**Student Mars rover with arm**

**Who and why**
- A university team needs a remotely driven rover for a Mars rover contest.
- It crosses rough ground, picks up tools and samples, and serves as the team's tyre test bed this season.

**Volume and cost**
- One a year.
- Aim: 15,000 euros for parts and outside work. Money spent on tooling is lost after one rover.

**Driving**
- Ready to drive, at most 50 kg (contest rule), arm and battery included.
- At most 1,300 mm long and 1,000 mm wide over the wheels.
- At least 250 mm clear under the body on level ground.
- Every wheel stays down when the ground under two diagonally opposite corners is 300 mm higher than under the other two.
- 0.8 m/s on the level; climbs a firm 25° slope with the arm folded.
- One hour of driving on a charge.

**Tyres**
- No tyre may go flat.
- Four tyres with the same tread but different cores run side by side. Changing one must not open the drive.

**Arm**
- Lifts and holds 5 kg ahead of the rover, 850 mm from the shoulder.
- Picks objects off the ground 200 mm ahead of the front wheels.
- Grips things up to 60 mm wide.
- A load must not fall when the supply is cut.

**Safety**
- Red emergency stops for standard 22 mm panel holes cut the supply of every motor.
- One of them can be reached from the rear, away from the arm.

**Surroundings**
- Outdoors, 0 to 40 °C, sand and dust, no immersion.

**Open**
- Layout, materials, processes and suppliers.

**Design reasoning**

**Four wheels down, within 50 kg**

The mass rule decides the layout. I budget 15 kg for four wheels with their drives, 12 kg for the arm and 20 kg for the rest. Six wheels would cross rocks better, but two more at 3.75 kg each bring 47 kg to 54.5 kg. So it has four, steered by skidding, which needs no steering joints.

A rigid frame would lift a wheel on the brief's diagonal bumps. I hang the body between two rockers instead. With a wheelbase of 865 mm, a 300 mm step tilts a rocker by asin(300/865) = 20°, so I allow 22° each way; at 25° the far rear wheel's motor controller would cover about half of the rear stop button. The body must take the mean of the two angles. A bevel differential would do that, but needs a case and a cross shaft close above the electronics, where their cables run. A flat bar swinging under the deck does it with two links. The loaded arm unbalances the body by an estimated 113 N m; shared by two 51 mm levers, that is 1.1 kN in each link. The rod ends bear 10 kN.

For the rockers I take 55 kg with payload, so 270 N a side. The arm stretched sideways moves another 70 N m / 0.716 m = 98 N across. That makes about 370 N on one side, and I double it for bumps. In a skid turn each tyre scrubs with 0.7 × 185 = 130 N, and the pair bends the pivot shaft by 130 N × 0.865 m = 112 N m. The shafts are therefore 20 mm 7075.

For one rover, tooling is out. The box is laser-cut 6061 plate, 8 mm thick so that M4 screws can enter its edges, with thin 5052 sheet for floor and rear deck. The legs are sawn box tubes, one inside the other, with sleeves that stop the bolts from crushing them.

**Wheels that carry themselves**

Climbing 25° at 50 kg takes 490 N × sin 25° = 207 N, or 7.8 N m a wheel at 150 mm radius. A 0.5 N m brushless motor through a 25:1 planetary gearbox gives 0.5 × 25 × 0.9 = 11 N m, and 1,600 rpm becomes 64 rpm, or 1.0 m/s.

The simple wheel sits on the gearbox's shaft. But scrubbing alone would bend that 12 mm shaft by 130 N × 0.15 m = 19.5 N m, 115 MPa, and load the gearbox's small bearings. Instead the gearbox lies inside a hollow fixed spindle, and the hub runs outside it on two thin bearings, 70 mm apart on either side of the tyre's middle. The shaft then only turns an outer drum.

The tyres are printed in PETG, since the money for four moulds would be lost after one rover. Two laser-cut discs hold each one with five pins and five cable ties. Cut the ties, undo five screws, and drum, outer disc and tyre come off with motor and gearbox still closed; the hub's outer bearing then has only its own seal against dust.

**Five kilograms at arm's length**

The shoulder stands 555 mm high. With the hand pointing down, the wrist must sink 306 mm below it and reach 512 mm out to meet the pick-up point. Links of 395 and 340 mm do that with room to spare.

Stretched out, the payload asks 5 × 9.81 × 0.96 = 47 N m of the shoulder, and the arm's own weight about 23 more: 70 N m. A linear actuator on a 60 mm crank would need 70 / (0.06 × cos 55°) = 2.0 kN at the end of a 110° swing, and could not turn the base through 300° as well. A 30:1 worm drive is compact and gives 5.3 × 30 × 0.48 = 76 N m. Ready-made worm gearboxes of this size are too weak, so I buy a worm set with 40 mm centres, good for 90 N m, and mill a case round it. The base uses the same gears, with a shorter hub on the wheel, in a similar case. Its spindle runs in two bearings 41 mm apart, which see 70 / 0.041 = 1.7 kN each.

The elbow's motor weighs 1.25 kg. Placed 100 mm up the arm instead of at the elbow, it spares the shoulder 3.6 N m, more than half of the margin. A 40 mm toothed belt from 26 to 44 teeth turns 27 N m into 42 after losses, against about 35 needed. The wrist pitch works likewise: 20 to 30 teeth give 13.5 N m against 12. Its small pulley has its own bearings, so the gearhead takes no belt pull. A 3 N m gear motor rolls the hand.

Arm plates are laser-cut and reamed; shafts and hubs are turned 7075. In the gripper a stepper turns an M5 screw, which drags two parallelograms, so the fingers stay parallel. At 60 N a finger and a friction of 0.9, the rubber pads hold 2 × 60 × 0.9 = 108 N against the payload's 49. Dusty pads must still reach 49 / 120 = 0.41, which I have yet to test.

**Current, stops and turning cables**

A 25.9 V, 20 Ah pack sits at the rear as a counterweight. A contactor feeds all motors, and both stop buttons lie in series with its coil: one on the arm deck, one behind the rear windows of the far wall. Computer and radio stay alive. Two CAN lines serve wheels and arm. The looms to the arm keep free loops above the deck for 150° of turning each way, and leads to the forearm cross the elbow on its axis, so their length stays the same.

**Putting it together**

Walls and floor come first, then the pivots with complete rockers, electronics, and differential. The arm deck goes in with base and turret already on it. Gripper, wrist, forearm and upper arm are built as stacks between their plates, and jack screws tension both belts. The rear deck is slotted, so it lifts off with the looms in place once its grommets are pushed out and the radio aerial's lead is unscrewed, and the battery charges where it lies.

**Against the brief**

- Mass: 47 kg by budget, but my piece-by-piece estimate is 49.7 kg. To be weighed. That leaves 0.3 kg for the brakes called for below; the rest of their weight must come off other pieces.
- Size: met, 1,165 by 884 mm, and 1,263 mm long with the rockers at full swing.
- Clearance: met, 308 mm under the floor's screw heads.
- Diagonal bumps: met; 22° allows 324 mm.
- Speed: met, 1.0 m/s at rated motor speed.
- Slope: the torque suffices; the grip of hard PETG is to be tested. It takes a friction of tan 25° = 0.47; with less, the treads must get a rubber facing.
- One hour: 20 Ah / (4 × 4 A + 1.3 A) = 1.16 h with the arm parked. The wheel brakes called for below draw on the pack too while driving; the hour holds if all four take no more than 20 − 17.3 = 2.7 A. To be tested on a real pack, also at 0 °C, where it gives less than 20 Ah.
- Tyres: met; nothing to puncture, and motor and gearbox stay closed. How long the thin-bladed one lasts is to be tested.
- Reach with 5 kg: met by calculation; 850 mm asks at most 5 × 9.81 × 0.85 + 23 = 65 of the shoulder's 76 N m. The arm reaches about 960 mm to the middle of the load, with only 6 N m spare at the shoulder and 1.5 N m at the wrist.
- Ground pick-up: met, up to about 300 mm ahead of the tyres.
- Grip: met, 70 mm.
- Load when power fails: met in the gripper by its self-locking screw. Shoulder, elbow and wrist pitch have brakes, but their holding torque isn't specified yet: at the gearheads' shafts they must hold at least 70 / 30 = 2.3, 35 × 26 / 44 = 21 and 12 × 20 / 30 = 8 N m. Missed at wrist roll, which has no brake, so an off-centre load may turn. The base has none either; whether it creeps on a slope is to be tested. The roll motor must get a power-off brake, which takes a little of the shoulder's margin, and the wrist belt's tension post must make way for it: with the hand straight out, only 17 mm lie between post and motor. If the base creeps, it needs a flat motor with a brake, like the wrist's, since the present one ends 7 mm from the side wall.
- Stops: met for cutting every motor's supply, and for the 22 mm standard, with holes of 22.3 and 22.5 mm. The rear button can be reached at every swing: at the full 22° its middle lies 53 mm above the leg's, and the far rear wheel's motor controller reaches up 42 mm, so it hides 42 − (53 − 20) = 9 mm of the button's 40, and a tie's head 6 mm more.
- Heat and dust: the hubs have sealed bearings and lip seals, but the box is open and some boards have no case. These I coat once they are finished, all but their sockets and trimmers. To be tested; if sand gets into the sockets, the boards must get cases.
- Cost: not costed; the parts and outside work must be priced against the 15,000 euros before release. Laser-cut plate, sawn tube, printed tyres and the shared worm set serve it.

Two weaknesses remain. The wheels have no parking brake; without power the rover creeps on a slope and must be chocked. Each wheel motor must get a power-off brake fed through the contactor: holding on 25° takes 7.8 / 25 = 0.31 N m at its shaft, stopping takes more. And the deck camera reaches 550 mm, nearly shoulder height, so the driver must raise the arm before swinging it across. That isn't safe enough: the computer must block a low swing there, by the joint encoders' angles, before release.

I haven't put these brakes into the model that follows. I release it only once those of the wheels and the roll are in, within 50 kg.

design.py (build123d, millimetres) builds the pieces and their assembly, and ends with product, the parts list, where each made piece names the folder of its shop programs. Its other words: bodies: what moves as one, the first standing still; joins: how the copies of a body hold; joints: a tree, each at 0 in the pose drawn; stops: copies that meet at the end of a range; loops: pins that close a linkage; couples: gears, screws, belts and cables; rolls: how it runs on the floor; cables: drawn only; order: each copy with the way it comes from, and how far; show: about six seconds of the product at work; along: threaded on before the wire is fixed; yearly: how many are made in a year; spec: the ratings, loads, sizes and flows of such a product; drives: what moves each axis; tools: tool points with their payload. Part 1 of 5:

FILE: design.py
"""Four-wheeled student Mars rover: truss box, rocker suspension with a differential bar, four hub drives and a five-axis arm."""

import functools
import math

from build123d import *


# ---------------------------------------------------------------- standard sizes
EDGE = 0.5  # lead-in chamfer of turned corners
SLIP = 0.04  # comes off a shaft or spigot that is pushed in by hand
TIGHT = 0.01  # comes off a seat that a bearing is pressed into
END_PLAY = 0.1  # comes off the length of a sleeve that shuts a bearing in
PITCH = {3: 0.5, 4: 0.7, 5: 0.8, 6: 1.0, 8: 1.25}
CLEAR = {3: 3.4, 4: 4.5, 5: 5.5, 6: 6.6, 8: 9}
CAP_HEAD = {3: 5.5, 4: 7, 5: 8.5, 6: 10, 8: 13}  # ISO 4762
HEX_KEY = {3: 2.5, 4: 3, 5: 4, 6: 5, 8: 6}
SMALL_KEY = {3: 2, 4: 2.5, 5: 3, 6: 4, 8: 5}  # in button and countersunk heads
BUTTON_HEAD = {3: 5.7, 4: 7.6, 5: 9.5, 6: 10.5}  # ISO 7380
SINK = 2.24  # ISO 10642 head, in thread diameters
NUT = {3: (5.5, 2.4, 4), 4: (7, 3.2, 5), 5: (8, 4.7, 6.2), 8: (13, 6.8, 6.8)}  # ISO 10511, M8 to ISO 4032: across flats, hexagon, overall height
WASHER_M5, WASHER_M8, PENNY_M8 = (5.3, 10, 1), (8.4, 16, 1.6), (8.4, 30, 1.5)  # bore, outside, thickness
KEYWAY = {3: (1.8, 1.4), 4: (2.5, 1.8), 5: (3, 2.3), 6: (3.5, 2.8)}  # DIN 6885, by key width: depth in shaft and in hub
CIRCLIP = {16: (15.2, 1, 1.1, 2.2), 20: (19, 1.2, 1.3, 2.6), 50: (47, 2, 2.15, 5.1)}  # DIN 471: groove, thickness, groove width, ring width
B608, B688, B6901, B6804 = (8, 22, 7), (8, 16, 5), (12, 24, 6), (20, 32, 7)  # ball bearings: bore, outside, width
B6004, B6005, B6810, B6905, B7001 = (20, 42, 12), (25, 47, 12), (50, 65, 7), (25, 42, 9), (12, 28, 8)
F6901 = (26.5, 1.5)  # flange of the flanged one
MAGNET_D, MAGNET_T = 6, 3  # the encoders' magnets are magnetised across the diameter
TIE_W, TIE_T = 4.8, 1.3

# ---------------------------------------------------------------- chassis
BOX_L, BOX_W = 670, 500
FLOOR_Z, FLOOR_T = 312, 2
WALL_H, WALL_T = 138, 8
WALL_Z = FLOOR_Z + FLOOR_T
DECK_Z = WALL_Z + WALL_H
WALL_MID = WALL_Z + WALL_H / 2
INNER_W = BOX_W - 2 * WALL_T
DECK_T, ARM_DECK_T, ARM_DECK_X = 1.2, 5, 184
ARM_DECK_TOP = DECK_Z + ARM_DECK_T
BAY_H, BRACE_W, BAY_R = 108, 15, 9
SIDE_BAY_W, SIDE_BAY_X = 106, (133, 258)
CROSS_BAY_W, CROSS_BAY_Y = 100, (62, 178)
PEEP_X, PEEP_Z, PEEP_W, PEEP_H = 52, 26, 20, 48  # small windows beside the pivot
BULKHEAD_X = 195
CROSS_WALL_X = (-(BOX_L - WALL_T) / 2, BULKHEAD_X, (BOX_L - WALL_T) / 2)
CORNER_Z = (-30, 0, 30)
SIDE_SCREW_X, CROSS_SCREW_Y = (-318, -215, -71, 71, 215, 318), (-120, 120)
EDGE_TAP = 9.5  # depth of the M4 threads in the walls' edges
RIM_SCREWS = [(x, s * (BOX_W - WALL_T) / 2) for x in SIDE_SCREW_X for s in (-1, 1)] + [(x, y) for x in CROSS_WALL_X for y in CROSS_SCREW_Y]
DECK_SCREWS = [p for p in RIM_SCREWS if p[0] < ARM_DECK_X]
ARM_DECK_SCREWS = [p for p in RIM_SCREWS if p[0] > ARM_DECK_X]
GROMMET_AT, GROMMET_HOLE, GROMMET_BORE, GROMMET_SLOT = ((162, -160), (162, -120), (162, 20)), 20, 15, 14
AERIAL_AT, AERIAL_D = (168, 228), 10
STUB_AERIAL, SKY_AERIAL, SKY_AERIAL_AT = (11, 21), (40, 13), (300, 215)  # diameter and height: both stay under the arm's sweep
STOP_AT, STOP_HOLE = (263, 180), 22.3  # 22 mm panel hole, IEC 60947
CAMERA_AT = (208, -200)

# ---------------------------------------------------------------- electrics on the floor
BATTERY_AT, BATTERY = (-245, 0), (130, 200, 68)
TRAY_FLOOR, TRAY_WALL, TRAY_H, TRAY_EAR, TRAY_WINDOW = 5, 3, 22, 9, (100, 68)
TRAY_SCREWS = [(x, s * (BATTERY[1] / 2 + TRAY_WALL + TRAY_EAR)) for x in (-45, 45) for s in (-1, 1)]
STRAP_Y, STRAP_W, STRAP_T = (-55, 55), 20, 1.5
COMPUTER_AT, COMPUTER = (105, 45), (110, 110, 52)
RADIO_AT, RADIO = (125, 175), (90, 56, 24)
NAVIGATOR_AT, NAVIGATOR = (-5, 60), (46, 46, 16)
CONTACTOR_AT, CONTACTOR = (-135, -60), (46, 46, 48)
FUSE_AT, FUSE = (-135, 35), (30, 64, 24)
MODULES = ((COMPUTER_AT, COMPUTER), (RADIO_AT, RADIO), (NAVIGATOR_AT, NAVIGATOR), (CONTACTOR_AT, CONTACTOR), (FUSE_AT, FUSE))
MODULE_INSET = 8  # each stands on two M4 at opposite corners
BOARD_T, BOARD_HOLE, BOARD_INSET, STANDOFF_H, FLOOR_STANDOFF_H = 1.6, 3.2, 4, 6, 10
POWER_BOARD_AT, POWER_BOARD = (0, -75), (150, 76)
BASE_BOARD_AT, DRIVER_BOARD = (125, -195), (66, 48)
POWER_PLUGS = {"plus": (-66, 3.6), "minus": (-66, -3.6), "near": (-40, -31), "near can": (-28, -31), "far": (-14, -31), "far can": (-2, -31), "arm": (16, -31),
               "logic": (-56, 31), "stop": (-38, 31), "coil": (-20, 31), "radio": (-2, 31), "computer": (58, 31), "wheel can": (67, 7), "arm can": (67, -7)}
DRIVER_PLUGS = {"bus 1": (-27.5, 0), "bus 2": (27.5, 0), "motor a": (-14, -19.5), "motor b": (4, -19.5), "brake": (20, 19.5),
                "angle a": (-20.3, 19.5), "count a": (-10.2, 19.5), "angle b": (-0.1, 19.5), "count b": (10, 19.5)}
# switch panel behind the far wall's rear windows, 600 from the arm's base and below its sweep: second stop button, main switch, charging socket
PANEL_FROM, PANEL_TO, PANEL_H, PANEL_FOOT, PANEL_T, PANEL_GAP = -316, -186, 120, 30, 3, 16
PANEL_Y = INNER_W / 2 - PANEL_GAP
PANEL_STOP, PANEL_SWITCH, PANEL_SOCKET = (-283, 409), (-233, 357), (-268, 342)  # x and z
PANEL_HOLE, SOCKET_D = 22.5, 16
PANEL_POSTS = [(-BULKHEAD_X, WALL_MID + z) for z in CORNER_Z[::2]]
PANEL_SCREWS = [(x, PANEL_Y - PANEL_FOOT + 10) for x in (PANEL_FROM + 12, PANEL_TO - 12)]

# ---------------------------------------------------------------- rockers
WHEELBASE, WHEEL_R, PIVOT_Z = 865, 150, 365
LEG_Y, LEG_SLOPE, ROCKER_SWING = 281, 30, 22  # with more swing the far rear wheel's driver would hide the rear stop button
LOWER_LEG, LOWER_FROM, LOWER_TO = (40, 30, 2.4), 44, 288  # tube: depth, width, wall; ends, from the axle
UPPER_LEG, UPPER_FROM, UPPER_TO, UPPER_MITRE = (35, 25, 2), 236, 463, 45
AXLE_SCREWS = (58, 82)
SPLICE_BOLTS, SPLICE_SLEEVE = ((250, 0), (274, -9), (274, 9)), (8, UPPER_LEG[1] - 0.1)  # sleeve: diameter and length; the bolts clamp the inner tube before they land on it
APEX_BOLTS, SLEEVE_D = (417, 447), 12
SPARE_HOLES, SPARE_D = ((376, -10), (376, 10)), 3.2
BAND_AT, BAND_W = 335, 19
ESC, ESC_AT, ESC_TIES = (76, 22, 30), 232, (204, 262)
MOTOR_PLUG, BUS_PLUG, LEAD_TIE_AT = (10, 14), (8, 12, 24), 150
APEX_L, APEX_H, APEX_T, APEX_R = 220, 42, 5, 5
APEX_EYE, APEX_EYE_D = (96, 10), 10
APEX_HOLES = [(WHEELBASE / 2 - s * math.cos(math.radians(LEG_SLOPE)), WHEEL_R - PIVOT_Z + s * math.sin(math.radians(LEG_SLOPE))) for s in APEX_BOLTS]
APEX_IN, APEX_OUT = LEG_Y - UPPER_LEG[1] / 2 - APEX_T, LEG_Y + UPPER_LEG[1] / 2
STUB_END, STUB_FLATS = 308, 15
PIVOT_FLANGE_D, PIVOT_FLANGE_T, PIVOT_PCD, PIVOT_COLLAR = 50, 6, 36, 26
CARTRIDGE_D, CARTRIDGE_L, CARTRIDGE_FLANGE, CARTRIDGE_T, CARTRIDGE_PCD = 50, 64, 75, 6, 63
LEVER_T, LEVER_GAP, LEVER_HUB, LEVER_END, LEVER_KEY = 20, 3, 20, 12, (6, 18)
LEVER_Y = BOX_W / 2 - CARTRIDGE_L - LEVER_GAP - LEVER_T

# ---------------------------------------------------------------- differential: each link bears 1.1 kN with the arm stretched and loaded, twice that over a bump
BAR_X, BAR_Z, BAR_T, BAR_HUB, BAR_END = -130, 424, 10, 26, 11
CROSSMEMBER_W, CROSSMEMBER_T, CROSSMEMBER_SCREWS = 60, 10, (-22, 22)
CROSSMEMBER_EYES, CROSSMEMBER_EYE_D = (52, 92, 132, 172, 212), 28
CROSSMEMBER_Z = DECK_Z - CROSSMEMBER_T
BAR_PIN_D, BAR_PIN_L, BAR_BUSH_D, BAR_BUSH_COLLAR = 20, 20.5, 25, 30
PIN_FLANGE_D, PIN_FLANGE_T, PIN_PCD, PIN_PILOT = 46, 7, 34, 12
BAR_PIN_Z = CROSSMEMBER_Z - PIN_FLANGE_T - BAR_PIN_L
BUFFER_D, BUFFER_H, BUFFER_PIN_D, BUFFER_WASHER, BUFFER_FROM = 25, 16, 10, (8.4, 21, 4), 120
BALL_D, BALL_W, ROD_END_L, ROD_END_THREAD = 15.88, 12, 36, 16  # M8 rod end, DIN ISO 12240-4
LINK_Y = LEVER_Y - WASHER_M8[2] - BALL_W / 2
LINK_Z = BAR_Z - WASHER_M8[2] - BALL_W / 2
LINK_ROD_L, LEVER_R = 85, LINK_Z - PIVOT_Z

# ---------------------------------------------------------------- wheels: z runs outboard from the middle of the leg
TYRE_Z, TYRE_W, TYRE_BORE = 30, 94, 168
TREAD_H, TREAD_ROWS, TREAD_BLOCKS, TREAD_TOP, TREAD_GAP, TREAD_STAGGER = 4, 5, 36, 11, 6, 3
SLOTS, SLOT_R, SLOT_L, SLOT_W, SLOT_LEAN = 24, 100, 56, 8, 60
CELLS, CELL_R, CELL_FLATS = 12, 116, 44
POCKETS, POCKET_IN, POCKET_OUT, POCKET_EYE = 9, (95, 28), (138, 23), (130, 14)  # radius and half width; radius and across flats
BLADES, BLADE_IN, BLADE_OUT, BLADE_BOW, BLADE_T = 60, 96, 138, 6, 1.6
WHEEL_TURN = (-3, 3, 8, -1)
SPOKES, DISC_D, DISC_T, HUB_PCD = 5, 180, 3, 108
TIE_IN, TIE_OUT = 79, 90.4
TYRE_PIN_D, TYRE_PIN_END = 8, 5
HUB_FLANGE_D, HUB_SLOT_W, HUB_SLOT_ARC, RING_T = 130, 4, 38, 5
DRUM_D, DRUM_L, DRUM_FLANGE_T, DRUM_FILLET = 86, 33, 6, 5
DRUM_BOSS, DRUM_HOLLOW, DRUM_RECESS, DRUM_END = 26, 77, 4, 5
CAP_D, CAP_T, CAP_SEAT = 80, 2, 1
BARREL_D, BARREL_FLANGE, BARREL_T, HUB_PILOT, PILOT_L = 70, 118, 6, 78, 6
BARREL_EYE_D, BARREL_EYE_PCD, BARREL_EYE_TURN = 16, 98, 22  # two lightening holes between each two screws
DRUM_Z = TYRE_Z + TYRE_W + DISC_T
HUB_BEARING_Z, SEAL = (34, 104), (52, 65, 8)
BLOCK_T, BLOCK_D, TONGUE_END, DRIVE_PCD = UPPER_LEG[1], 85, 96, 76
BLOCK_POCKET, BLOCK_POCKET_DEPTH = 50, 13
CAN_D, CAN_L, CAN_FLANGE_T, CAN_PILOT = 68, 43, 4, 3
CAN_Z = -BLOCK_T / 2 - CAN_FLANGE_T - CAN_L
CAN_END, STATOR_SEAT, LEAD_HOLE, LEAD_HOLE_Z = 3, 16, 8, 36
STATOR_D, STATOR_BORE, STACK_L, WINDING_L, AIR_GAP, ROTOR_BORE, ROTOR_L = 60, 43, 10, 4.5, 0.6, 33, 14  # frameless motor 60 x 10
SPINDLE_FLANGE_T, SPINDLE_PILOT, SPINDLE_END, SPINDLE_WALL = 8, 4, 118, 6
REDUCER_D, REDUCER_L, REDUCER_SHAFT, REDUCER_OUT, REDUCER_SOCKET, WHEEL_RATIO = 42, 72, 12, 37, 18, 25
REDUCER_Z = SPINDLE_END - SPINDLE_WALL
FACE_42 = (25, 2.5, 32, 4)  # face of the 42 mm gearheads: boss, its height, bolt circle, thread
WHEEL_KEY, WHEEL_KEY_AT = (4, 16), 28

# ---------------------------------------------------------------- arm: skeleton and pose
BASE_X, SHOULDER_Z = 270, 555
UPPER_L, FORE_L = 395, 340
UPPER_RISE, FORE_DROP, HAND_LEAN, HAND_ROLL = 67, 44, 4, -38

# worm gearboxes and their motors: a milled case, 80 x 98 x 58, round a bought worm set of module 2 and 30 teeth
WORM_L, WORM_FOOT, WORM_TOP, WORM_SIDE, WORM_R = 80, 40, 58, 29, 3
WORM_BOSS, WORM_STEP, WORM_HUB = 75, 22, 31.5
WORM_D, WORM_WHEEL_D, WORM_FACE, WORM_RATIO = 19, 61, 18, 30  # pitch diameters
WORM_OFFSET = (WORM_D + WORM_WHEEL_D) / 2
WORM_OPEN, WORM_ROOM, WORM_FLOOR, WORM_LIP, WORM_COLLAR = 20, 68, 17, 36, 29  # the wheel's room is open toward -z
WORM_BORE, WORM_PCD, WORM_FEET = 16, 65, (62, 26)
COVER_H, COVER_R, COVER_SCREWS = 76, 16, (68, 42)
WORM_FLANGE_X, WORM_FLANGE_D, WORM_FLANGE_T, WORM_REGISTER, REGISTER_DEPTH = 55, 80, 8, 50, 3
WORM_END_D, WORM_END_PCD, WORM_END_T, WORM_END_SPIGOT, WORM_END_BORE = 46, 36, 4, 4, 23  # flange and cap hold the worm's bearings
WORM_BEARING_X = WORM_L / 2 - WORM_END_SPIGOT
WORM_MOTOR_SHAFT, WORM_MOTOR_OUT, WORM_MOTOR_KEY, WORM_MOTOR_KEY_AT = 12, 24, (4, 14), 16
SPOOL_L, SPOOL_T, SPOOL_WAIST, SPOOL_BORE, SPOOL_SPIGOT, MOTOR_PLATE_T = 37, 6, 48, 41, 2.5, 5
COUPLER_D, COUPLER_AT, COUPLER_L, WORM_OUT, WORM_KEY_AT = 22, 7, 37, 16, -7
MOTOR_TIES = (112, 134)

# base
BASE_WORM_Z, BASE_SKEW = 410, 12  # the gearbox stands askew, so that its flange clears the bulkhead
BASE_PILOT, BASE_PILOT_L, BASE_FLOOR, BASE_HUB = 54, 4, 11, 14
BASE_FLANGE_D, BASE_FLANGE_T, BASE_PCD, BASE_FOOT_D, BASE_NECK_D, BASE_TOP = 108, 8, 94, 78, 54, 497
BASE_BEARING_Z = (444, BASE_TOP - B6005[2])
TABLE_T, TABLE_BACK, TABLE_FRONT, TABLE_W, TABLE_R = 8, 58, 45, 106, 12
TABLE_Z = SHOULDER_Z - WORM_FOOT - TABLE_T
PLATTER_D, PLATTER_T, PLATTER_PCD, PLATTER_PILOT = 55, 8, 42, 20
BASE_KEY = (5, 25)
ENCODER_D, ENCODER_H, ENCODER_EARS, ENCODER_EAR_T, ENCODER_REACH = 28, 14, 36, 2.5, 4  # the shaft's end reaches so far into it
BRACKET_T, BRACKET_SCREWS, BRACKET_PLAY = 4, (-14, 14), 0.3  # each encoder plate is centred by its hole round the shaft
BASE_SPINDLE_Z = BASE_WORM_Z - WORM_OPEN - BRACKET_T - ENCODER_REACH

# upper arm: x runs up the arm, y to its back, z to the near side
UPPER_IN, UPPER_T, UPPER_W, UPPER_END_R, UPPER_BLEND = 34, 6, 56, 33, 40
UPPER_OUT = UPPER_IN + UPPER_T
ARM_HUB_D, ARM_HUB_T, ARM_HUB_PCD, ARM_BOSS = 62, 8, 44, 25
SHOULDER_KEY, SHOULDER_KEY_AT = (5, 70), -12
SHOULDER_SHAFT_END = TABLE_W / 2 + BRACKET_T + ENCODER_REACH
LATTICE_AT, LATTICE_L, LATTICE_W, LATTICE_RIB = 302, 96, 30, 3
SPACER_D, UPPER_SPACERS = 8, ((165, -10), (277, 20), (277, -20))
BELT_PITCH, BELT_BACK, BELT_LAND, BELT_TOOTH = 5, 0.9, 0.6, (1.2, 2.5, 3.6)  # AT5: tooth height, tip, root
ELBOW_TEETH, ELBOW_BELT, ELBOW_BELT_W, ELBOW_DRIVE_AT = (26, 44), 780, 40, 100
PULLEY_PLAY, PULLEY_FLANGE_T, DRIVE_HUB_L, PULLEY_RECESS = 2, 1, 8, (28, 58, 15)
ELBOW_FACE = ELBOW_BELT_W + PULLEY_PLAY
FACE_52, ELBOW_MOTOR_OUT, DRIVE_KEY, DRIVE_KEY_AT = (32, 3, 42, 5), 46, (4, 32), 28
STUB_HOLE, STUB_SEAT = 16, 5  # the stub's bearing is let so deep into the near plate from inside
IDLER_AT, IDLER_SLOT = 213, (0, 14)  # the centres of the slot's ends
IDLER_D, IDLER_PIN, IDLER_JACK = 44, 8, 16  # high-flex cords may be bent back round 40; a jack screw in each plate backs the axle
DRIVER_BOX, DRIVER_BOX_WALL, DRIVER_BOX_AT, BOARD_DEPTH = (72, 54, 80), 2.4, (141, 224), 32
BOX_SEAM, BOX_EYE = (4, 0.8, 0.5), (-8, -16)  # the seam's place, width and depth
LID_T, PLUG, PLUG_AT = 2, (21, 12, 10), ((-14, 69), (14, 69))
BOX_TIES = (142, 226)

# forearm: x runs to the wrist, z to the near side
FORE_IN, FORE_T, FORE_ELBOW_R, FORE_WRIST_R = 27, 5, 30, 24
FORE_OUT = FORE_IN + FORE_T
ELBOW_SHAFT_D, ELBOW_KEY, ELBOW_HUB_D, ELBOW_HUB_T, ELBOW_HUB_PCD = 14, (5, 63), 48, 6, 37
ELBOW_CAP_D, ELBOW_CAP_T = 22, 3
FORE_SPACERS, FORE_BOARD_AT = [(x, y) for x in (64, 152) for y in (-18, 18)], 108
FORE_TIE_AT = 140
WRIST_TEETH, WRIST_BELT, WRIST_BELT_W, WRIST_BELT_Z = (20, 30), 420, 32, 52
WRIST_FACE = WRIST_BELT_W + PULLEY_PLAY
FACE_36, WRIST_MOTOR_SHAFT, WRIST_MOTOR_OUT, WRIST_MOTOR_KEY, WRIST_MOTOR_KEY_AT = (16, 2, 24, 3), 10, 24, (3, 14), 15
# the drive pulley has a shaft of its own, in a carrier that slides on the near plate and is backed by a jack screw
CARRIER_D, CARRIER_L, CARRIER_SEAT, CARRIER_WEB = 40, 38, 31, 3.5
CARRIER_EAR, CARRIER_EAR_R, CARRIER_EAR_T, WRIST_TAKE_UP = 29, 7, 14, 5
POST_AT, POST_D, POST_JACK = 240, 12, 16

# wrist and gripper: z runs up the roll axis from the pitch axis
WRIST_BLOCK, WRIST_TOP, WRIST_BOTTOM, WRIST_R = 42, 20, -30, 4
ROLL_MOTOR_D, ROLL_FACE_Z, ROLL_WEB, FACE_32 = 32, 9, 3.5, (14, 1.5, 22, 3)
TRUNNION_D, TRUNNION_T, TRUNNION_PCD, TRUNNION_PILOT, WRIST_KEY = 42, 4, 29, (10, 2), (4, 20)
RETAINER_T, RETAINER_SCREWS = 2.5, 31
ROLL_HUB_D, ROLL_HUB_TOP, ROLL_PCD, ROLL_SHAFT, ROLL_SOCKET = 28, 2.5, 14, 6, (6.05, 5.55)
ROLL_SPAN, ROLL_RING, ROLL_MOTOR_L = 23, (29, 6), (36, 24, 8)  # between the bearings' middles; the encoder's ring; gearhead, motor and its encoder
READER_SCREWS, READER_W, READER_T, READER_NOSE = 26, 9, 4, 8
EYE_BOX, EYE_AT, EYE_SCREWS, EYE_CUBE, EYE_LEAD = (28, 36, 34), 39, (-14.5, 14.5), 26, (9, 7)
FRAME, FRAME_WALL, FRAME_L, FRAME_TOP = 50, 3, 42, -36
STEPPER, STEPPER_L, STEPPER_HOLES, STEPPER_BOSS, STEPPER_OUT = 42.3, 38, 31, 22, 20  # NEMA 17
STEPPER_Z = FRAME_TOP - FRAME + FRAME_WALL
PALM_FLANGE_T, PALM_T, PALM_GAP, PALM_LEG = 3, 10, 20, 11
PALM_Z = FRAME_TOP - FRAME - PALM_FLANGE_T
PALM_SHOULDER, BRIDGE_Z, BRIDGE_T = (42, -108), -120, 6
THRUST = (5, 10, 4)
COUPLING_D, COUPLING_L, COUPLING_THREAD, GRIP_ROD_L = 16, 25, 12, 60
KNUCKLE_X, KNUCKLE_Z, KNUCKLE_PITCH, KNUCKLE_R = 34, -138, 12, 6
LINK_L, LINK_W, LINK_T, LINK_PLAY, LINK_LEAN = 48, 8.5, 2, 0.2, 5
DRAG_AT, DRAG_L, CROSSBAR_X, CROSSBAR_H, PIVOT_D = 16, 21, 17, 9, 5
FINGER_L, FINGER_FACE, GRIP_OPENING = 63, -7, 70
PAD_L, PAD_T, LUG_W, LUG_L = 13, 1.5, 7, 13


def pitch_radius(teeth):
    return teeth * BELT_PITCH / math.tau


def belt_track(wheels):
    """A belt's pitch line, clockwise round wheels (x, y, pitch radius; negative for a roller on its back): each strand's two wheels, heading and length, and the wrap that follows."""
    pairs, strands = list(zip(wheels, wheels[1:] + wheels[:1])), []
    for (x1, y1, r1), (x2, y2, r2) in pairs:
        distance = math.hypot(x2 - x1, y2 - y1)
        slant = math.asin((r1 - r2) / distance)
        strands.append((math.atan2(y2 - y1, x2 - x1) - slant, distance * math.cos(slant)))
    return [(a, b, heading, run, abs(b[2]) * ((heading - onward) * math.copysign(1, b[2]) % math.tau)) for (a, b), (heading, run), (onward, _) in zip(pairs, strands, strands[1:] + strands[:1])]


def belt_length(wheels):
    return sum(run + wrap for *_, run, wrap in belt_track(wheels))


def fitted(wheels_at, length, slack, tight):
    """The setting, between slack and tight, at which the wheels fill a belt of this length."""
    for _ in range(50):
        middle = (slack + tight) / 2
        slack, tight = (middle, tight) if belt_length(wheels_at(middle)) < length else (slack, middle)
    return middle


def elbow_wheels(idler_y):
    return [(0, 0, pitch_radius(ELBOW_TEETH[0])), (IDLER_AT - ELBOW_DRIVE_AT, idler_y, -IDLER_D / 2 - BELT_BACK), (UPPER_L - ELBOW_DRIVE_AT, 0, pitch_radius(ELBOW_TEETH[1]))]


def wrist_wheels(centres):
    return [(0, 0, pitch_radius(WRIST_TEETH[0])), (centres, 0, pitch_radius(WRIST_TEETH[1]))]


def buffer_places():
    """Where the buffers touch the differential bar's flanks at the ends of the rockers' swing."""
    swing = math.degrees(math.asin(LEVER_R * math.sin(math.radians(ROCKER_SWING)) / LINK_Y))
    taper = (BAR_HUB - BAR_END) / LINK_Y
    centre = Vector((BAR_HUB + BUFFER_D / 2 - BUFFER_FROM * taper) / math.sqrt(1 - taper**2), BUFFER_FROM).rotate(Axis.Z, -swing)
    return [(i * centre.X, j * centre.Y) for i in (-1, 1) for j in (-1, 1)]


def crossbar_height(lean):
    """Where the crossbar stands when the finger links lean in by this angle."""
    reach = KNUCKLE_X - DRAG_AT * math.sin(math.radians(lean)) - CROSSBAR_X
    return KNUCKLE_Z - DRAG_AT * math.cos(math.radians(lean)) + math.sqrt(DRAG_L**2 - reach**2)


def lean_for(opening):
    return math.degrees(math.asin((KNUCKLE_X + FINGER_FACE - opening / 2) / LINK_L))


IDLER_Y = fitted(elbow_wheels, ELBOW_BELT, UPPER_W / 2, -UPPER_W / 4)
WRIST_DRIVE_AT = FORE_L - fitted(wrist_wheels, WRIST_BELT, FORE_L / 4, FORE_L)
ELBOW_WHEELS, WRIST_WHEELS = elbow_wheels(IDLER_Y), wrist_wheels(FORE_L - WRIST_DRIVE_AT)
BUFFER_AT = buffer_places()
CROSSBAR_Z = crossbar_height(LINK_LEAN)
LUG_X = KNUCKLE_X - DRAG_AT * math.sin(math.radians(lean_for(GRIP_OPENING))) + PIVOT_D / 2  # where the drag links' pins land when the gripper is open

# ---------------------------------------------------------------- features that many pieces share
ON_FLOOR = (Align.CENTER, Align.CENTER, Align.MIN)
HANGING = (Align.CENTER, Align.CENTER, Align.MAX)
FLIP = Rot(180, 0, 0)


def half_section(outside, bore=(), z=0, edge=EDGE):
    """Half section of a round piece from z upward. outside and bore are steps (diameter, length); corners that a tool reaches from an end are chamfered."""

    def corners(steps, sign):
        points, at = [], z
        for k, (d, length) in enumerate(steps):
            for beyond, height, way in ((steps[:k][::-1], at, 1), (steps[k + 1:], at + length, -1)):
                c = min(edge, length / 3, abs(d - beyond[0][0]) / 4 if beyond else edge)
                free = d and all(sign * (d - other) > 0 for other, _ in beyond)
                points += [(d / 2 - sign * c, height), (d / 2, height + way * c)][::way] if free and c else [(d / 2, height)]
            at += length
        return points

    total = sum(length for _, length in outside)
    return Face(Wire.make_polygon([(r, 0, h) for r, h in corners(outside, 1) + corners(bore or [(0, total)], -1)[::-1]]))


def circle_of(pcd, count, start=45):
    return [(pcd / 2 * math.cos(a := math.radians(start + k * 360 / count)), pcd / 2 * math.sin(a)) for k in range(count)]


def corners_of(length, width, centre=(0, 0)):
    return [(centre[0] + i * length / 2, centre[1] + j * width / 2) for i in (-1, 1) for j in (-1, 1)]


def board_holes(size, centre=(0, 0)):
    return corners_of(size[0] - 2 * BOARD_INSET, size[1] - 2 * BOARD_INSET, centre)


def module_holes(size, centre=(0, 0)):
    return corners_of(size[0] - 2 * MODULE_INSET, size[1] - 2 * MODULE_INSET, centre)[::3]


def at(points, z=0):
    return [Pos(x, y, z) for x, y in points]


def facing(origin, direction):
    """A place whose z points out of a face."""
    return Plane(origin, z_dir=direction).location


def drill(places, d, depth=None):
    """Holes along -z of each place, right through if no depth is given."""
    with Locations(*places):
        if depth:
            Cylinder(d / 2, depth, align=HANGING, mode=Mode.SUBTRACT)
        else:
            Hole(d / 2)


def tap(places, m, depth):
    """Blind threads, with the core hole three pitches deeper."""
    drill(places, m, depth)
    drill(places, round(m - PITCH[m] + 0.01, 1), depth + 3 * PITCH[m])


def countersink(places, m):
    with Locations(*places):
        CounterSinkHole(CLEAR[m] / 2, SINK * m / 2, counter_sink_angle=90)


def shaft_keyway(d, key, z):
    """Round-ended keyway on the +x side, its middle at z."""
    width, length = key
    with BuildSketch(Plane((d / 2 - KEYWAY[width][0], 0, z), x_dir=(0, 0, 1), z_dir=(1, 0, 0))) as slot:
        SlotOverall(length, width)
    extrude(slot.sketch, amount=width, mode=Mode.SUBTRACT)


def hub_keyway(d, width, length=400):
    """Keyway right through a bore, on the +x side."""
    Box(d / 2 + KEYWAY[width][1], width, length, align=(Align.MIN, Align.CENTER, Align.CENTER), mode=Mode.SUBTRACT)


def flat(radius, z_from, z_to):
    """Flat on the +x side of a shaft."""
    with Locations((radius, 0, z_from)):
        Box(10, 30, z_to - z_from, align=(Align.MIN, Align.CENTER, Align.MIN), mode=Mode.SUBTRACT)


def d_bore(d, across, z_from, z_to):
    """Socket for a shaft with a flat on its +x side."""
    with BuildSketch(Plane.XY.offset(z_from)) as socket:
        Circle(d / 2)
        with Locations((across - d / 2, 0)):
            Rectangle(d, d, align=(Align.MIN, Align.CENTER), mode=Mode.SUBTRACT)
    extrude(socket.sketch, amount=z_to - z_from, mode=Mode.SUBTRACT)


def make_ring(bore, outside, length, edge=EDGE):
    with BuildPart() as ring:
        revolve(half_section([(outside, length)], [(bore, length)], edge=edge), Axis.Z)
    return ring.part


# ================================================================ chassis
def truss_bay(width, forked=False):
    """The windows of one bay, on each side of a brace that rises toward +x; a forked brace has a leg down to the right."""
    with BuildSketch() as bay:
        Rectangle(width, BAY_H)
        Rectangle(2 * BAY_H, BRACE_W, rotation=45, mode=Mode.SUBTRACT)
        if forked:
            Rectangle(BAY_H, BRACE_W, rotation=-45, align=(Align.MIN, Align.CENTER), mode=Mode.SUBTRACT)
        fillet(bay.vertices(), BAY_R)
    return bay.sketch


def make_side_wall():
    with BuildPart() as wall:
        with BuildSketch():
            with Locations(*[(-x, 0) for x in SIDE_BAY_X]):
                add(truss_bay(SIDE_BAY_W))
            with Locations((-PEEP_X, PEEP_Z)):
                RectangleRounded(PEEP_W, PEEP_H, BAY_R)
            windows = mirror(about=Plane.YZ)
            Rectangle(BOX_L, WALL_H, mode=Mode.REPLACE)
            add([windows, windows.mirror(Plane.YZ)], mode=Mode.SUBTRACT)
        extrude(amount=WALL_T)
        pivot = Pos(0, PIVOT_Z - WALL_MID)
        drill([pivot], CARTRIDGE_D + 0.2)
        drill([pivot * p for p in at(circle_of(CARTRIDGE_PCD, 4))], 5)
        drill(at([(x, z) for x in (*CROSS_WALL_X, -BULKHEAD_X) for z in CORNER_Z]), CLEAR[4])
        drill(at([(BAR_X + x, (WALL_H - CROSSMEMBER_T) / 2) for x in CROSSMEMBER_SCREWS]), CLEAR[5])
        tap([facing((x, s * WALL_H / 2, WALL_T / 2), (0, s, 0)) for x in SIDE_SCREW_X for s in (-1, 1)], 4, EDGE_TAP)
    return wall.part


def make_cross_wall():
    with BuildPart() as wall:
        with BuildSketch():
            Rectangle(INNER_W, WALL_H)
            for y, forked in zip(CROSS_BAY_Y, (True, False)):
                bay = truss_bay(CROSS_BAY_W, forked).moved(Pos(-y, 0))
                add([bay, bay.mirror(Plane.YZ)], mode=Mode.SUBTRACT)
        extrude(amount=WALL_T)
        tap([facing((y, s * WALL_H / 2, WALL_T / 2), (0, s, 0)) for y in CROSS_SCREW_Y for s in (-1, 1)], 4, EDGE_TAP)
        tap([facing((s * INNER_W / 2, z, WALL_T / 2), (s, 0, 0)) for z in CORNER_Z for s in (-1, 1)], 4, EDGE_TAP)
    return wall.part


TRAY_HOLES = [(BATTERY_AT[0] + x, BATTERY_AT[1] + y) for x, y in TRAY_SCREWS]
MODULE_HOLES = [p for centre, size in MODULES for p in module_holes(size, centre)]
STANDOFF_HOLES = board_holes(POWER_BOARD, POWER_BOARD_AT) + board_holes(DRIVER_BOARD, BASE_BOARD_AT)


def make_floor():
    with BuildPart() as floor:
        with BuildSketch():
            RectangleRounded(BOX_L, BOX_W, 2)
        extrude(amount=FLOOR_T)
        drill(at(RIM_SCREWS + MODULE_HOLES + TRAY_HOLES + PANEL_SCREWS), CLEAR[4])
        drill(at(STANDOFF_HOLES), CLEAR[3])
    return floor.part


def make_deck():
    with BuildPart() as deck:
        with BuildSketch():
            with Locations((-BOX_L / 2, 0)):
                RectangleRounded(BOX_L / 2 + ARM_DECK_X - 0.5, BOX_W, 2, align=(Align.MIN, Align.CENTER))
            with Locations(*GROMMET_AT):  # open to the front, so that the deck comes off with the looms in place
                Rectangle(2 * GROMMET_HOLE, GROMMET_SLOT, align=(Align.MIN, Align.CENTER), mode=Mode.SUBTRACT)
        extrude(amount=DECK_T)
        drill(at(DECK_SCREWS), CLEAR[4])
        drill(at(GROMMET_AT), GROMMET_HOLE)
        drill(at([AERIAL_AT]), AERIAL_D + 0.2)
    return deck.part


def make_arm_deck():
    with BuildPart() as deck:
        with BuildSketch():
            with Locations((ARM_DECK_X - BASE_X, 0)):
                RectangleRounded(BOX_L / 2 - ARM_DECK_X, BOX_W, 2, align=(Align.MIN, Align.CENTER))
        extrude(amount=ARM_DECK_T)
        drill([Pos()], BASE_FOOT_D + 0.3)
        drill(at(circle_of(BASE_PCD, 6, 30)), CLEAR[5])
        drill([Pos(-BASE_X, 0) * p for p in at(ARM_DECK_SCREWS)], CLEAR[4])
        drill([Pos(-BASE_X, 0) * Pos(*STOP_AT)], STOP_HOLE)
        drill([Pos(-BASE_X, 0) * Pos(*SKY_AERIAL_AT)], AERIAL_D + 0.2)
    return deck.part


def on_panel(*points):
    """Places on the switch panel's outer face, by x and z."""
    return [Pos(x, PANEL_Y, z) * Rot(-90, 0, 0) for x, z in points]


PANEL = Pos(0, PANEL_Y, WALL_Z) * Rot(0, 0, 180)


def make_switch_panel():
    with BuildPart() as panel:
        with BuildSketch(Plane.YZ.offset(-PANEL_TO)):
            Rectangle(PANEL_FOOT, PANEL_T, align=Align.MIN)
            Rectangle(PANEL_T, PANEL_H, align=Align.MIN)
        extrude(amount=PANEL_TO - PANEL_FROM)
        for places, d in ((on_panel(PANEL_STOP, PANEL_SWITCH), PANEL_HOLE), (on_panel(PANEL_SOCKET), SOCKET_D + 0.5), (on_panel(*PANEL_POSTS) + at(PANEL_SCREWS, WALL_Z + PANEL_T), CLEAR[4])):
            drill([PANEL.inverse() * p for p in places], d, PANEL_T)
    return panel.part


def make_battery_tray():
    length, width = BATTERY[0] + 1, BATTERY[1] + 1
    with BuildPart() as tray:
        with BuildSketch():
            RectangleRounded(length + 2 * TRAY_WALL, width + 2 * TRAY_WALL, 2 * TRAY_WALL)
        extrude(amount=TRAY_H)
        with BuildSketch():
            with Locations(*[(x, 0) for x in sorted({x for x, _ in TRAY_SCREWS})]):
                SlotCenterToCenter(2 * TRAY_SCREWS[1][1], 16, rotation=90)
        extrude(amount=TRAY_FLOOR)
        with BuildSketch(Plane.XY.offset(TRAY_FLOOR)):
            RectangleRounded(length, width, TRAY_WALL)
        extrude(amount=TRAY_H, mode=Mode.SUBTRACT)
        with Locations(*[(0, y, TRAY_FLOOR) for y in STRAP_Y]):  # the straps pass under the floor and up beside the pack
            Box(2 * length, STRAP_W + 2, TRAY_H, align=ON_FLOOR, mode=Mode.SUBTRACT)
        with Locations(*[(0, y) for y in STRAP_Y]):
            Box(2 * length, STRAP_W + 2, STRAP_T + 0.3, align=ON_FLOOR, mode=Mode.SUBTRACT)
        with Locations(*[(s * (BATTERY[0] / 2 + 10), y) for y in STRAP_Y for s in (-1, 1)]):
            Box(20, STRAP_W + 2, 2 * TRAY_H, mode=Mode.SUBTRACT)
        with BuildSketch():
            RectangleRounded(*TRAY_WINDOW, TRAY_WALL)
        extrude(amount=TRAY_FLOOR, mode=Mode.SUBTRACT)
        drill(at(TRAY_SCREWS), CLEAR[4])
    return tray.part


def make_board(size):
    with BuildPart() as board:
        with BuildSketch():
            RectangleRounded(*size, 2)
        extrude(amount=BOARD_T)
        drill(at(board_holes(size)), BOARD_HOLE)
    return board.part


def make_power_board():
    return make_board(POWER_BOARD)


def make_driver_board():
    return make_board(DRIVER_BOARD)


# ================================================================ rockers and differential
def make_lower_leg():
    depth, width, wall = LOWER_LEG
    with BuildPart() as leg:
        with BuildSketch(Plane.YZ):
            Rectangle(depth, width)
            Rectangle(depth - 2 * wall, width - 2 * wall, mode=Mode.SUBTRACT)
        extrude(amount=LOWER_TO - LOWER_FROM)
        drill(at([(s - LOWER_FROM, 0) for s in AXLE_SCREWS]), CLEAR[6], width)
        drill(at([(s - LOWER_FROM, t) for s, t in SPLICE_BOLTS]), CLEAR[5])
    return leg.part


def make_upper_leg():
    depth, width, wall = UPPER_LEG
    with BuildPart() as leg:
        with BuildSketch(Plane.YZ):
            Rectangle(depth, width)
            Rectangle(depth - 2 * wall, width - 2 * wall, mode=Mode.SUBTRACT)
        extrude(amount=UPPER_TO - UPPER_FROM + depth)
        split(bisect_by=Plane((UPPER_TO - UPPER_FROM, 0, 0), z_dir=Vector(1, 0, 0).rotate(Axis.Z, UPPER_MITRE)), keep=Keep.BOTTOM)
        drill(at([(s - UPPER_FROM, t) for s, t in SPLICE_BOLTS]), SPLICE_SLEEVE[0])
        drill(at([(s - UPPER_FROM, t) for s, t in SPARE_HOLES]), SPARE_D)
        drill(at([(s - UPPER_FROM, 0) for s in APEX_BOLTS]), SLEEVE_D)
    return leg.part


def make_leg_sleeve():  # keeps the tube from crushing
    return make_ring(8.2, SLEEVE_D - 0.1, UPPER_LEG[1], 0.3)


def make_splice_sleeve():  # the same where the tubes overlap
    return make_ring(5.1, SPLICE_SLEEVE[0] - SLIP, SPLICE_SLEEVE[1], 0.3)


def apex_outline():
    with BuildSketch() as outline:
        RectangleRounded(APEX_L, APEX_H, APEX_R)
        with Locations(*[(s * x, z) for x, z in APEX_HOLES for s in (-1, 1)]):
            Circle(8.4 / 2, mode=Mode.SUBTRACT)
        with Locations(*[(s * APEX_EYE[0], APEX_EYE[1]) for s in (-1, 1)]):
            Circle(APEX_EYE_D / 2, mode=Mode.SUBTRACT)
    return outline.sketch


def make_outer_apex_plate():
    with BuildPart() as plate:
        extrude(apex_outline(), amount=APEX_T)
        with BuildSketch():
            Circle(B6004[0] / 2 + 0.15)
            Rectangle(2 * B6004[0], STUB_FLATS + 0.3, mode=Mode.INTERSECT)
        extrude(amount=APEX_T, mode=Mode.SUBTRACT)
    return plate.part


def make_inner_apex_plate():
    with BuildPart() as plate:
        extrude(apex_outline(), amount=APEX_T)
        drill([Pos()], B6004[0] + 0.3)
        countersink(at(circle_of(PIVOT_PCD, 4), APEX_T), 5)
    return plate.part


ROCKER_SHAFT_Y = LEVER_Y + 0.5


def make_rocker_shaft():
    d, flange = B6004[0], APEX_IN - PIVOT_FLANGE_T
    with BuildPart() as shaft:
        revolve(half_section([(d, BOX_W / 2 - ROCKER_SHAFT_Y), (PIVOT_COLLAR, flange - BOX_W / 2), (PIVOT_FLANGE_D, PIVOT_FLANGE_T), (d, STUB_END - APEX_IN)]), Axis.Z)
        with Locations(*[(0, s * (STUB_FLATS + d) / 2, APEX_OUT - 0.5 - ROCKER_SHAFT_Y) for s in (-1, 1)]):
            Box(d, d, d, align=ON_FLOOR, mode=Mode.SUBTRACT)
        drill(at(circle_of(PIVOT_PCD, 4)), 5)
        shaft_keyway(d, (LEVER_KEY[0], 2 * LEVER_KEY[1] + LEVER_KEY[0]), 0)
        tap([FLIP], 8, 20)
    return shaft.part


def make_pivot_housing():
    _, seat, width = B6004
    with BuildPart() as housing:
        revolve(half_section([(CARTRIDGE_D, CARTRIDGE_L - CARTRIDGE_T - WALL_T), (CARTRIDGE_FLANGE, CARTRIDGE_T), (CARTRIDGE_D, WALL_T)],
                             [(seat - TIGHT, width), (seat - 4, CARTRIDGE_L - 2 * width), (seat - TIGHT, width)]), Axis.Z)
        drill(at(circle_of(CARTRIDGE_PCD, 4)), CLEAR[5])
    return housing.part


def make_pivot_sleeve():  # between the inner rings
    return make_ring(B6004[0] + 0.2, 25, CARTRIDGE_L - 2 * B6004[2], 0.3)


def make_lever_spacer():
    return make_ring(B6004[0] + 0.2, 27, LEVER_GAP, 0)


def make_rocker_lever():
    with BuildPart() as lever:
        extrude(tapered_link(LEVER_R, LEVER_HUB, LEVER_END).rotate(Axis.Z, 90), amount=LEVER_T, dir=(0, 0, 1))
        drill([Pos()], B6004[0])
        hub_keyway(B6004[0], LEVER_KEY[0])
        drill([Pos(0, LEVER_R)], 8)
    return lever.part


def make_crossmember():
    ear_x, ear_y = BUFFER_AT[-1]
    with BuildPart() as member:
        with BuildSketch() as outline:
            Rectangle(CROSSMEMBER_W, INNER_W)
            with Locations((0, -ear_y), (0, ear_y)):  # ears for the buffers
                SlotCenterToCenter(2 * ear_x, BUFFER_D)
            fillet([v for v in outline.vertices() if abs(abs(v.X) - CROSSMEMBER_W / 2) < 0.01 and abs(v.Y) < INNER_W / 2 - 1], 6)
        extrude(amount=CROSSMEMBER_T)
        drill([Pos()], PIN_PILOT)
        drill(at([(0, s * y) for y in CROSSMEMBER_EYES for s in (-1, 1)]), CROSSMEMBER_EYE_D)
        countersink(at(circle_of(PIN_PCD, 4), CROSSMEMBER_T), 5)
        drill(at(BUFFER_AT), 8)
        tap([facing((x, s * INNER_W / 2, CROSSMEMBER_T / 2), (0, s, 0)) for x in CROSSMEMBER_SCREWS for s in (-1, 1)], 5, 14)
    return member.part


def tapered_link(length, r1, r2):
    """Two circles on the x axis, at 0 and at length, and the tangents between them."""
    sine = (r1 - r2) / length
    a, b = ((x + r * sine, r * math.sqrt(1 - sine**2)) for x, r in ((0, r1), (length, r2)))
    with BuildSketch() as link:
        with BuildLine():
            Line(a, b)
            ThreePointArc(b, (length + r2, 0), (b[0], -b[1]))
            Line((b[0], -b[1]), (a[0], -a[1]))
            ThreePointArc((a[0], -a[1]), (-r1, 0), a)
        make_face()
    return link.sketch


def make_differential_bar():
    with BuildPart() as bar:
        with BuildSketch():
            with PolarLocations(0, 2, 90):
                add(tapered_link(LINK_Y, BAR_HUB, BAR_END))
        extrude(amount=BAR_T)
        drill([Pos()], BAR_BUSH_D)
        drill(at([(0, -LINK_Y), (0, LINK_Y)]), 8)
    return bar.part


def make_bar_pin():
    with BuildPart() as pin:
        revolve(half_section([(BAR_PIN_D - 0.08, BAR_PIN_L), (PIN_FLANGE_D, PIN_FLANGE_T), (PIN_PILOT - SLIP, CROSSMEMBER_T - 2)]), Axis.Z)
        drill(at(circle_of(PIN_PCD, 4)), 5)
        tap([FLIP], 8, 16)
    return pin.part


def make_bar_bush():
    length, collar = BAR_PIN_L - 0.3, BAR_Z - BAR_PIN_Z
    with BuildPart() as bush:
        revolve(half_section([(BAR_BUSH_COLLAR, collar), (BAR_BUSH_D + 0.06, length - collar)], [(BAR_PIN_D, length)], edge=0.3), Axis.Z)
    return bush.part


# ================================================================ wheels
@functools.cache
def tyre_blank():
    """Rim with its block tread, the notches for the pins and the slots for the ties."""
    base = WHEEL_R - TREAD_H
    pitch = (TYRE_W - TREAD_TOP) / (TREAD_ROWS - 1)
    rows = [TREAD_TOP / 2 + k * pitch for k in range(TREAD_ROWS)]
    ribs = [(r, z + s * half) for z in rows for r, s, half in ((base, -1, TREAD_TOP / 2 + TREAD_H), (WHEEL_R, -1, TREAD_TOP / 2), (WHEEL_R, 1, TREAD_TOP / 2), (base, 1, TREAD_TOP / 2 + TREAD_H))]
    with BuildPart() as blank:
        with BuildSketch(Plane.XZ):
            Polygon((TYRE_BORE / 2, 0), *ribs[1:-1], (TYRE_BORE / 2, TYRE_W), align=None)
        revolve(axis=Axis.Z)
        gaps = [Rot(0, 0, (k + 0.5) * 360 / TREAD_BLOCKS + row % 2 * TREAD_STAGGER) * Pos(base + TREAD_H + 0.3, 0, z) for row, z in enumerate(rows) for k in range(TREAD_BLOCKS)]
        with Locations(*gaps):
            Box(2 * TREAD_H, TREAD_GAP, pitch - 1, mode=Mode.SUBTRACT)
        drill(at(circle_of(TYRE_BORE, SPOKES, 180)), TYRE_PIN_D)
        with PolarLocations(TIE_OUT, SPOKES):
            Box(TIE_T + 1, TIE_W + 1, 2 * TYRE_W, align=(Align.MIN, Align.CENTER, Align.CENTER), mode=Mode.SUBTRACT)
    return blank.part


def make_tyre(openings):
    with BuildPart() as tyre:
        add(tyre_blank())
        extrude(openings, amount=TYRE_W, dir=(0, 0, 1), mode=Mode.SUBTRACT)
    return tyre.part


def make_slotted_tyre():
    with BuildSketch() as slots:
        with PolarLocations(SLOT_R, SLOTS, -WHEEL_TURN[0]):
            Rectangle(SLOT_L, SLOT_W, rotation=-SLOT_LEAN, align=(Align.MIN, Align.CENTER))
    return make_tyre(slots.sketch)


def make_pocket_tyre():
    with BuildSketch() as pockets:
        with PolarLocations(0, POCKETS, -12):
            Polygon((POCKET_IN[0] - 5, -POCKET_IN[1]), (POCKET_OUT[0], -POCKET_OUT[1]), POCKET_OUT, (POCKET_IN[0] - 5, POCKET_IN[1]), align=None)
        Circle(POCKET_IN[0], mode=Mode.SUBTRACT)
        with PolarLocations(POCKET_EYE[0], POCKETS, -12 + 180 / POCKETS):
            RegularPolygon(POCKET_EYE[1] / 2, 6, major_radius=False)
    return make_tyre(pockets.sketch)


def make_honeycomb_tyre():
    with BuildSketch() as cells:
        with PolarLocations(CELL_R, CELLS, -WHEEL_TURN[2]):
            RegularPolygon(CELL_FLATS / 2, 6, major_radius=False, rotation=30)
    return make_tyre(cells.sketch)

def make_bladed_tyre():
    stations = ((BLADE_IN, 0), ((BLADE_IN + BLADE_OUT) / 2, BLADE_BOW), (BLADE_OUT, 0))
    sides = [[on_circle(r, math.degrees(bow / r) + s * (180 / BLADES - math.degrees(BLADE_T / 2 / r))) for r, bow in stations] for s in (-1, 1)]
    with BuildSketch() as gaps:
        with PolarLocations(0, BLADES):
            Polygon(*sides[0], *sides[1][::-1], align=None)
    return make_tyre(gaps.sketch)


def on_circle(r, angle):
    return (r * math.cos(math.radians(angle)), r * math.sin(math.radians(angle)))


def hub_slots():
    with BuildSketch() as slots:
        with PolarLocations(0, SPOKES, 180 / SPOKES):
            SlotArc(Edge.make_three_point_arc(*[on_circle(HUB_PCD / 2, k * HUB_SLOT_ARC / 2) for k in (-1, 0, 1)]), HUB_SLOT_W)
    return slots.sketch


DISC_WINDOWS = (((65, -21), (85, 0), (65, 21)), ((64, 24), (80, 36), (64, 48)), ((84.5, 4), (85.5, 33), (71, 21)), ((84.5, 68), (71, 51), (85.5, 39)))  # corners (radius, angle) in one fifth


def make_wheel_disc():
    with BuildPart() as disc:
        with BuildSketch() as windows:
            with PolarLocations(0, SPOKES):
                for corners in DISC_WINDOWS:
                    Polygon(*[on_circle(*c) for c in corners], align=None)
            fillet(windows.vertices(), 2.5)
            cut = windows.sketch
            Circle(DISC_D / 2, mode=Mode.REPLACE)
            add(cut, mode=Mode.SUBTRACT)
        extrude(amount=DISC_T)
        drill([Pos()], HUB_PILOT + 0.2)
        drill(at(circle_of(HUB_PCD, SPOKES, 0)), CLEAR[5])
        drill(at(circle_of(TYRE_BORE, SPOKES, 180)), TYRE_PIN_END + 0.2)
    return disc.part


def make_tyre_pin():
    with BuildPart() as pin:
        revolve(half_section([(TYRE_PIN_END, DISC_T), (TYRE_PIN_D, TYRE_W), (TYRE_PIN_END, DISC_T)], edge=0.3), Axis.Z)
    return pin.part


def make_hub_ring():
    with BuildPart() as ring:
        Cylinder(HUB_FLANGE_D / 2, RING_T, align=ON_FLOOR)
        drill([Pos()], HUB_PILOT + 0.2)
        drill(at(circle_of(HUB_PCD, SPOKES, 0)), CLEAR[5])
        extrude(hub_slots(), amount=RING_T, dir=(0, 0, 1), mode=Mode.SUBTRACT)
    return ring.part


def make_hub_barrel():
    _, seat, width = B6810
    start, length = TYRE_Z - PILOT_L, TYRE_W + 2 * PILOT_L
    pilot, flange = (HUB_PILOT - SLIP, PILOT_L), (BARREL_FLANGE, BARREL_T)
    inner, outer = HUB_BEARING_Z[0] + width - start, HUB_BEARING_Z[1] - start
    with BuildPart() as barrel:
        revolve(half_section([pilot, flange, (BARREL_D, TYRE_W - 2 * BARREL_T), flange, pilot], [(seat - TIGHT, inner), (seat - 2, outer - inner), (seat - TIGHT, length - outer)]), Axis.Z)
        drill(at(circle_of(HUB_PCD, SPOKES, 0)), 5)
        drill(at([p for s in (-1, 1) for p in circle_of(BARREL_EYE_PCD, SPOKES, s * BARREL_EYE_TURN)]), BARREL_EYE_D)
    return barrel.part


def hub_drum_blank():
    with BuildPart() as drum:
        revolve(half_section([(HUB_FLANGE_D, DRUM_FLANGE_T), (DRUM_D, DRUM_L - DRUM_FLANGE_T)],
                             [(HUB_PILOT, DRUM_RECESS), (REDUCER_SHAFT, DRUM_L - DRUM_RECESS - CAP_SEAT), (CAP_D + 0.4, CAP_SEAT)]), Axis.Z)
        fillet([e for e in drum.edges().filter_by(GeomType.CIRCLE) if abs(e.radius - DRUM_D / 2) < 0.01 and abs(e.arc_center.Z - DRUM_FLANGE_T) < 0.01], DRUM_FILLET)
    return drum.part


def make_hub_drum():
    with BuildPart() as drum:
        add(hub_drum_blank())
        with BuildSketch(Plane.XY.offset(DRUM_RECESS)):
            Circle(DRUM_HOLLOW / 2)
            Circle(DRUM_BOSS / 2, mode=Mode.SUBTRACT)
        extrude(amount=DRUM_L - DRUM_RECESS - DRUM_END, mode=Mode.SUBTRACT)
        hub_keyway(REDUCER_SHAFT, WHEEL_KEY[0])
        drill(at(circle_of(HUB_PCD, SPOKES, 0)), CLEAR[5])
        extrude(hub_slots(), amount=DRUM_FLANGE_T, dir=(0, 0, 1), mode=Mode.SUBTRACT)
    return drum.part


def make_hub_cap():
    with BuildPart() as cap:
        Cylinder(CAP_D / 2, CAP_T, align=ON_FLOOR)
    return cap.part


SPINDLE_Z = BLOCK_T / 2 - SPINDLE_PILOT
HUB_CLIP_Z = HUB_BEARING_Z[1] + B6810[2]


def make_wheel_spindle():
    seat, groove, slot = B6810[0], CIRCLIP[50][0], CIRCLIP[50][2]
    with BuildPart() as spindle:
        revolve(half_section([(BLOCK_POCKET - SLIP, SPINDLE_PILOT), (BLOCK_D, SPINDLE_FLANGE_T), (SEAL[0], HUB_BEARING_Z[0] - BLOCK_T / 2 - SPINDLE_FLANGE_T),
                              (seat, HUB_CLIP_Z - HUB_BEARING_Z[0]), (groove, slot), (seat, SPINDLE_END - HUB_CLIP_Z - slot)],
                             [(REDUCER_D + 0.4, REDUCER_Z - SPINDLE_Z), (FACE_42[0] + 0.1, SPINDLE_WALL)], edge=0.4), Axis.Z)
        drill(at(circle_of(DRIVE_PCD, 4, 0)), 4)
        drill(at(circle_of(FACE_42[2], 4)), CLEAR[4])
    return spindle.part


def axle_block_outline():
    with BuildSketch() as outline:
        Circle(BLOCK_D / 2)
        with Locations((0, 0)):
            RectangleRounded(TONGUE_END, UPPER_LEG[0], 3, align=(Align.MIN, Align.CENTER))
        fillet([v for v in outline.vertices() if 0 < v.X < BLOCK_D / 2 and abs(v.Y) > 1], 5.5)
    return outline.sketch


def make_axle_block():
    _, seat, width = B6901
    with BuildPart() as block:
        extrude(axle_block_outline(), amount=BLOCK_T)
        drill([FLIP], CAN_D, CAN_PILOT)
        drill([FLIP], seat - TIGHT, CAN_PILOT + width)
        drill([Pos()], seat - 3)
        drill([Pos(0, 0, BLOCK_T)], BLOCK_POCKET, BLOCK_POCKET_DEPTH)
        drill(at(circle_of(DRIVE_PCD, 4, 0)), CLEAR[4])
        drill(at([(s, 0) for s in AXLE_SCREWS]), 6)
    return block.part
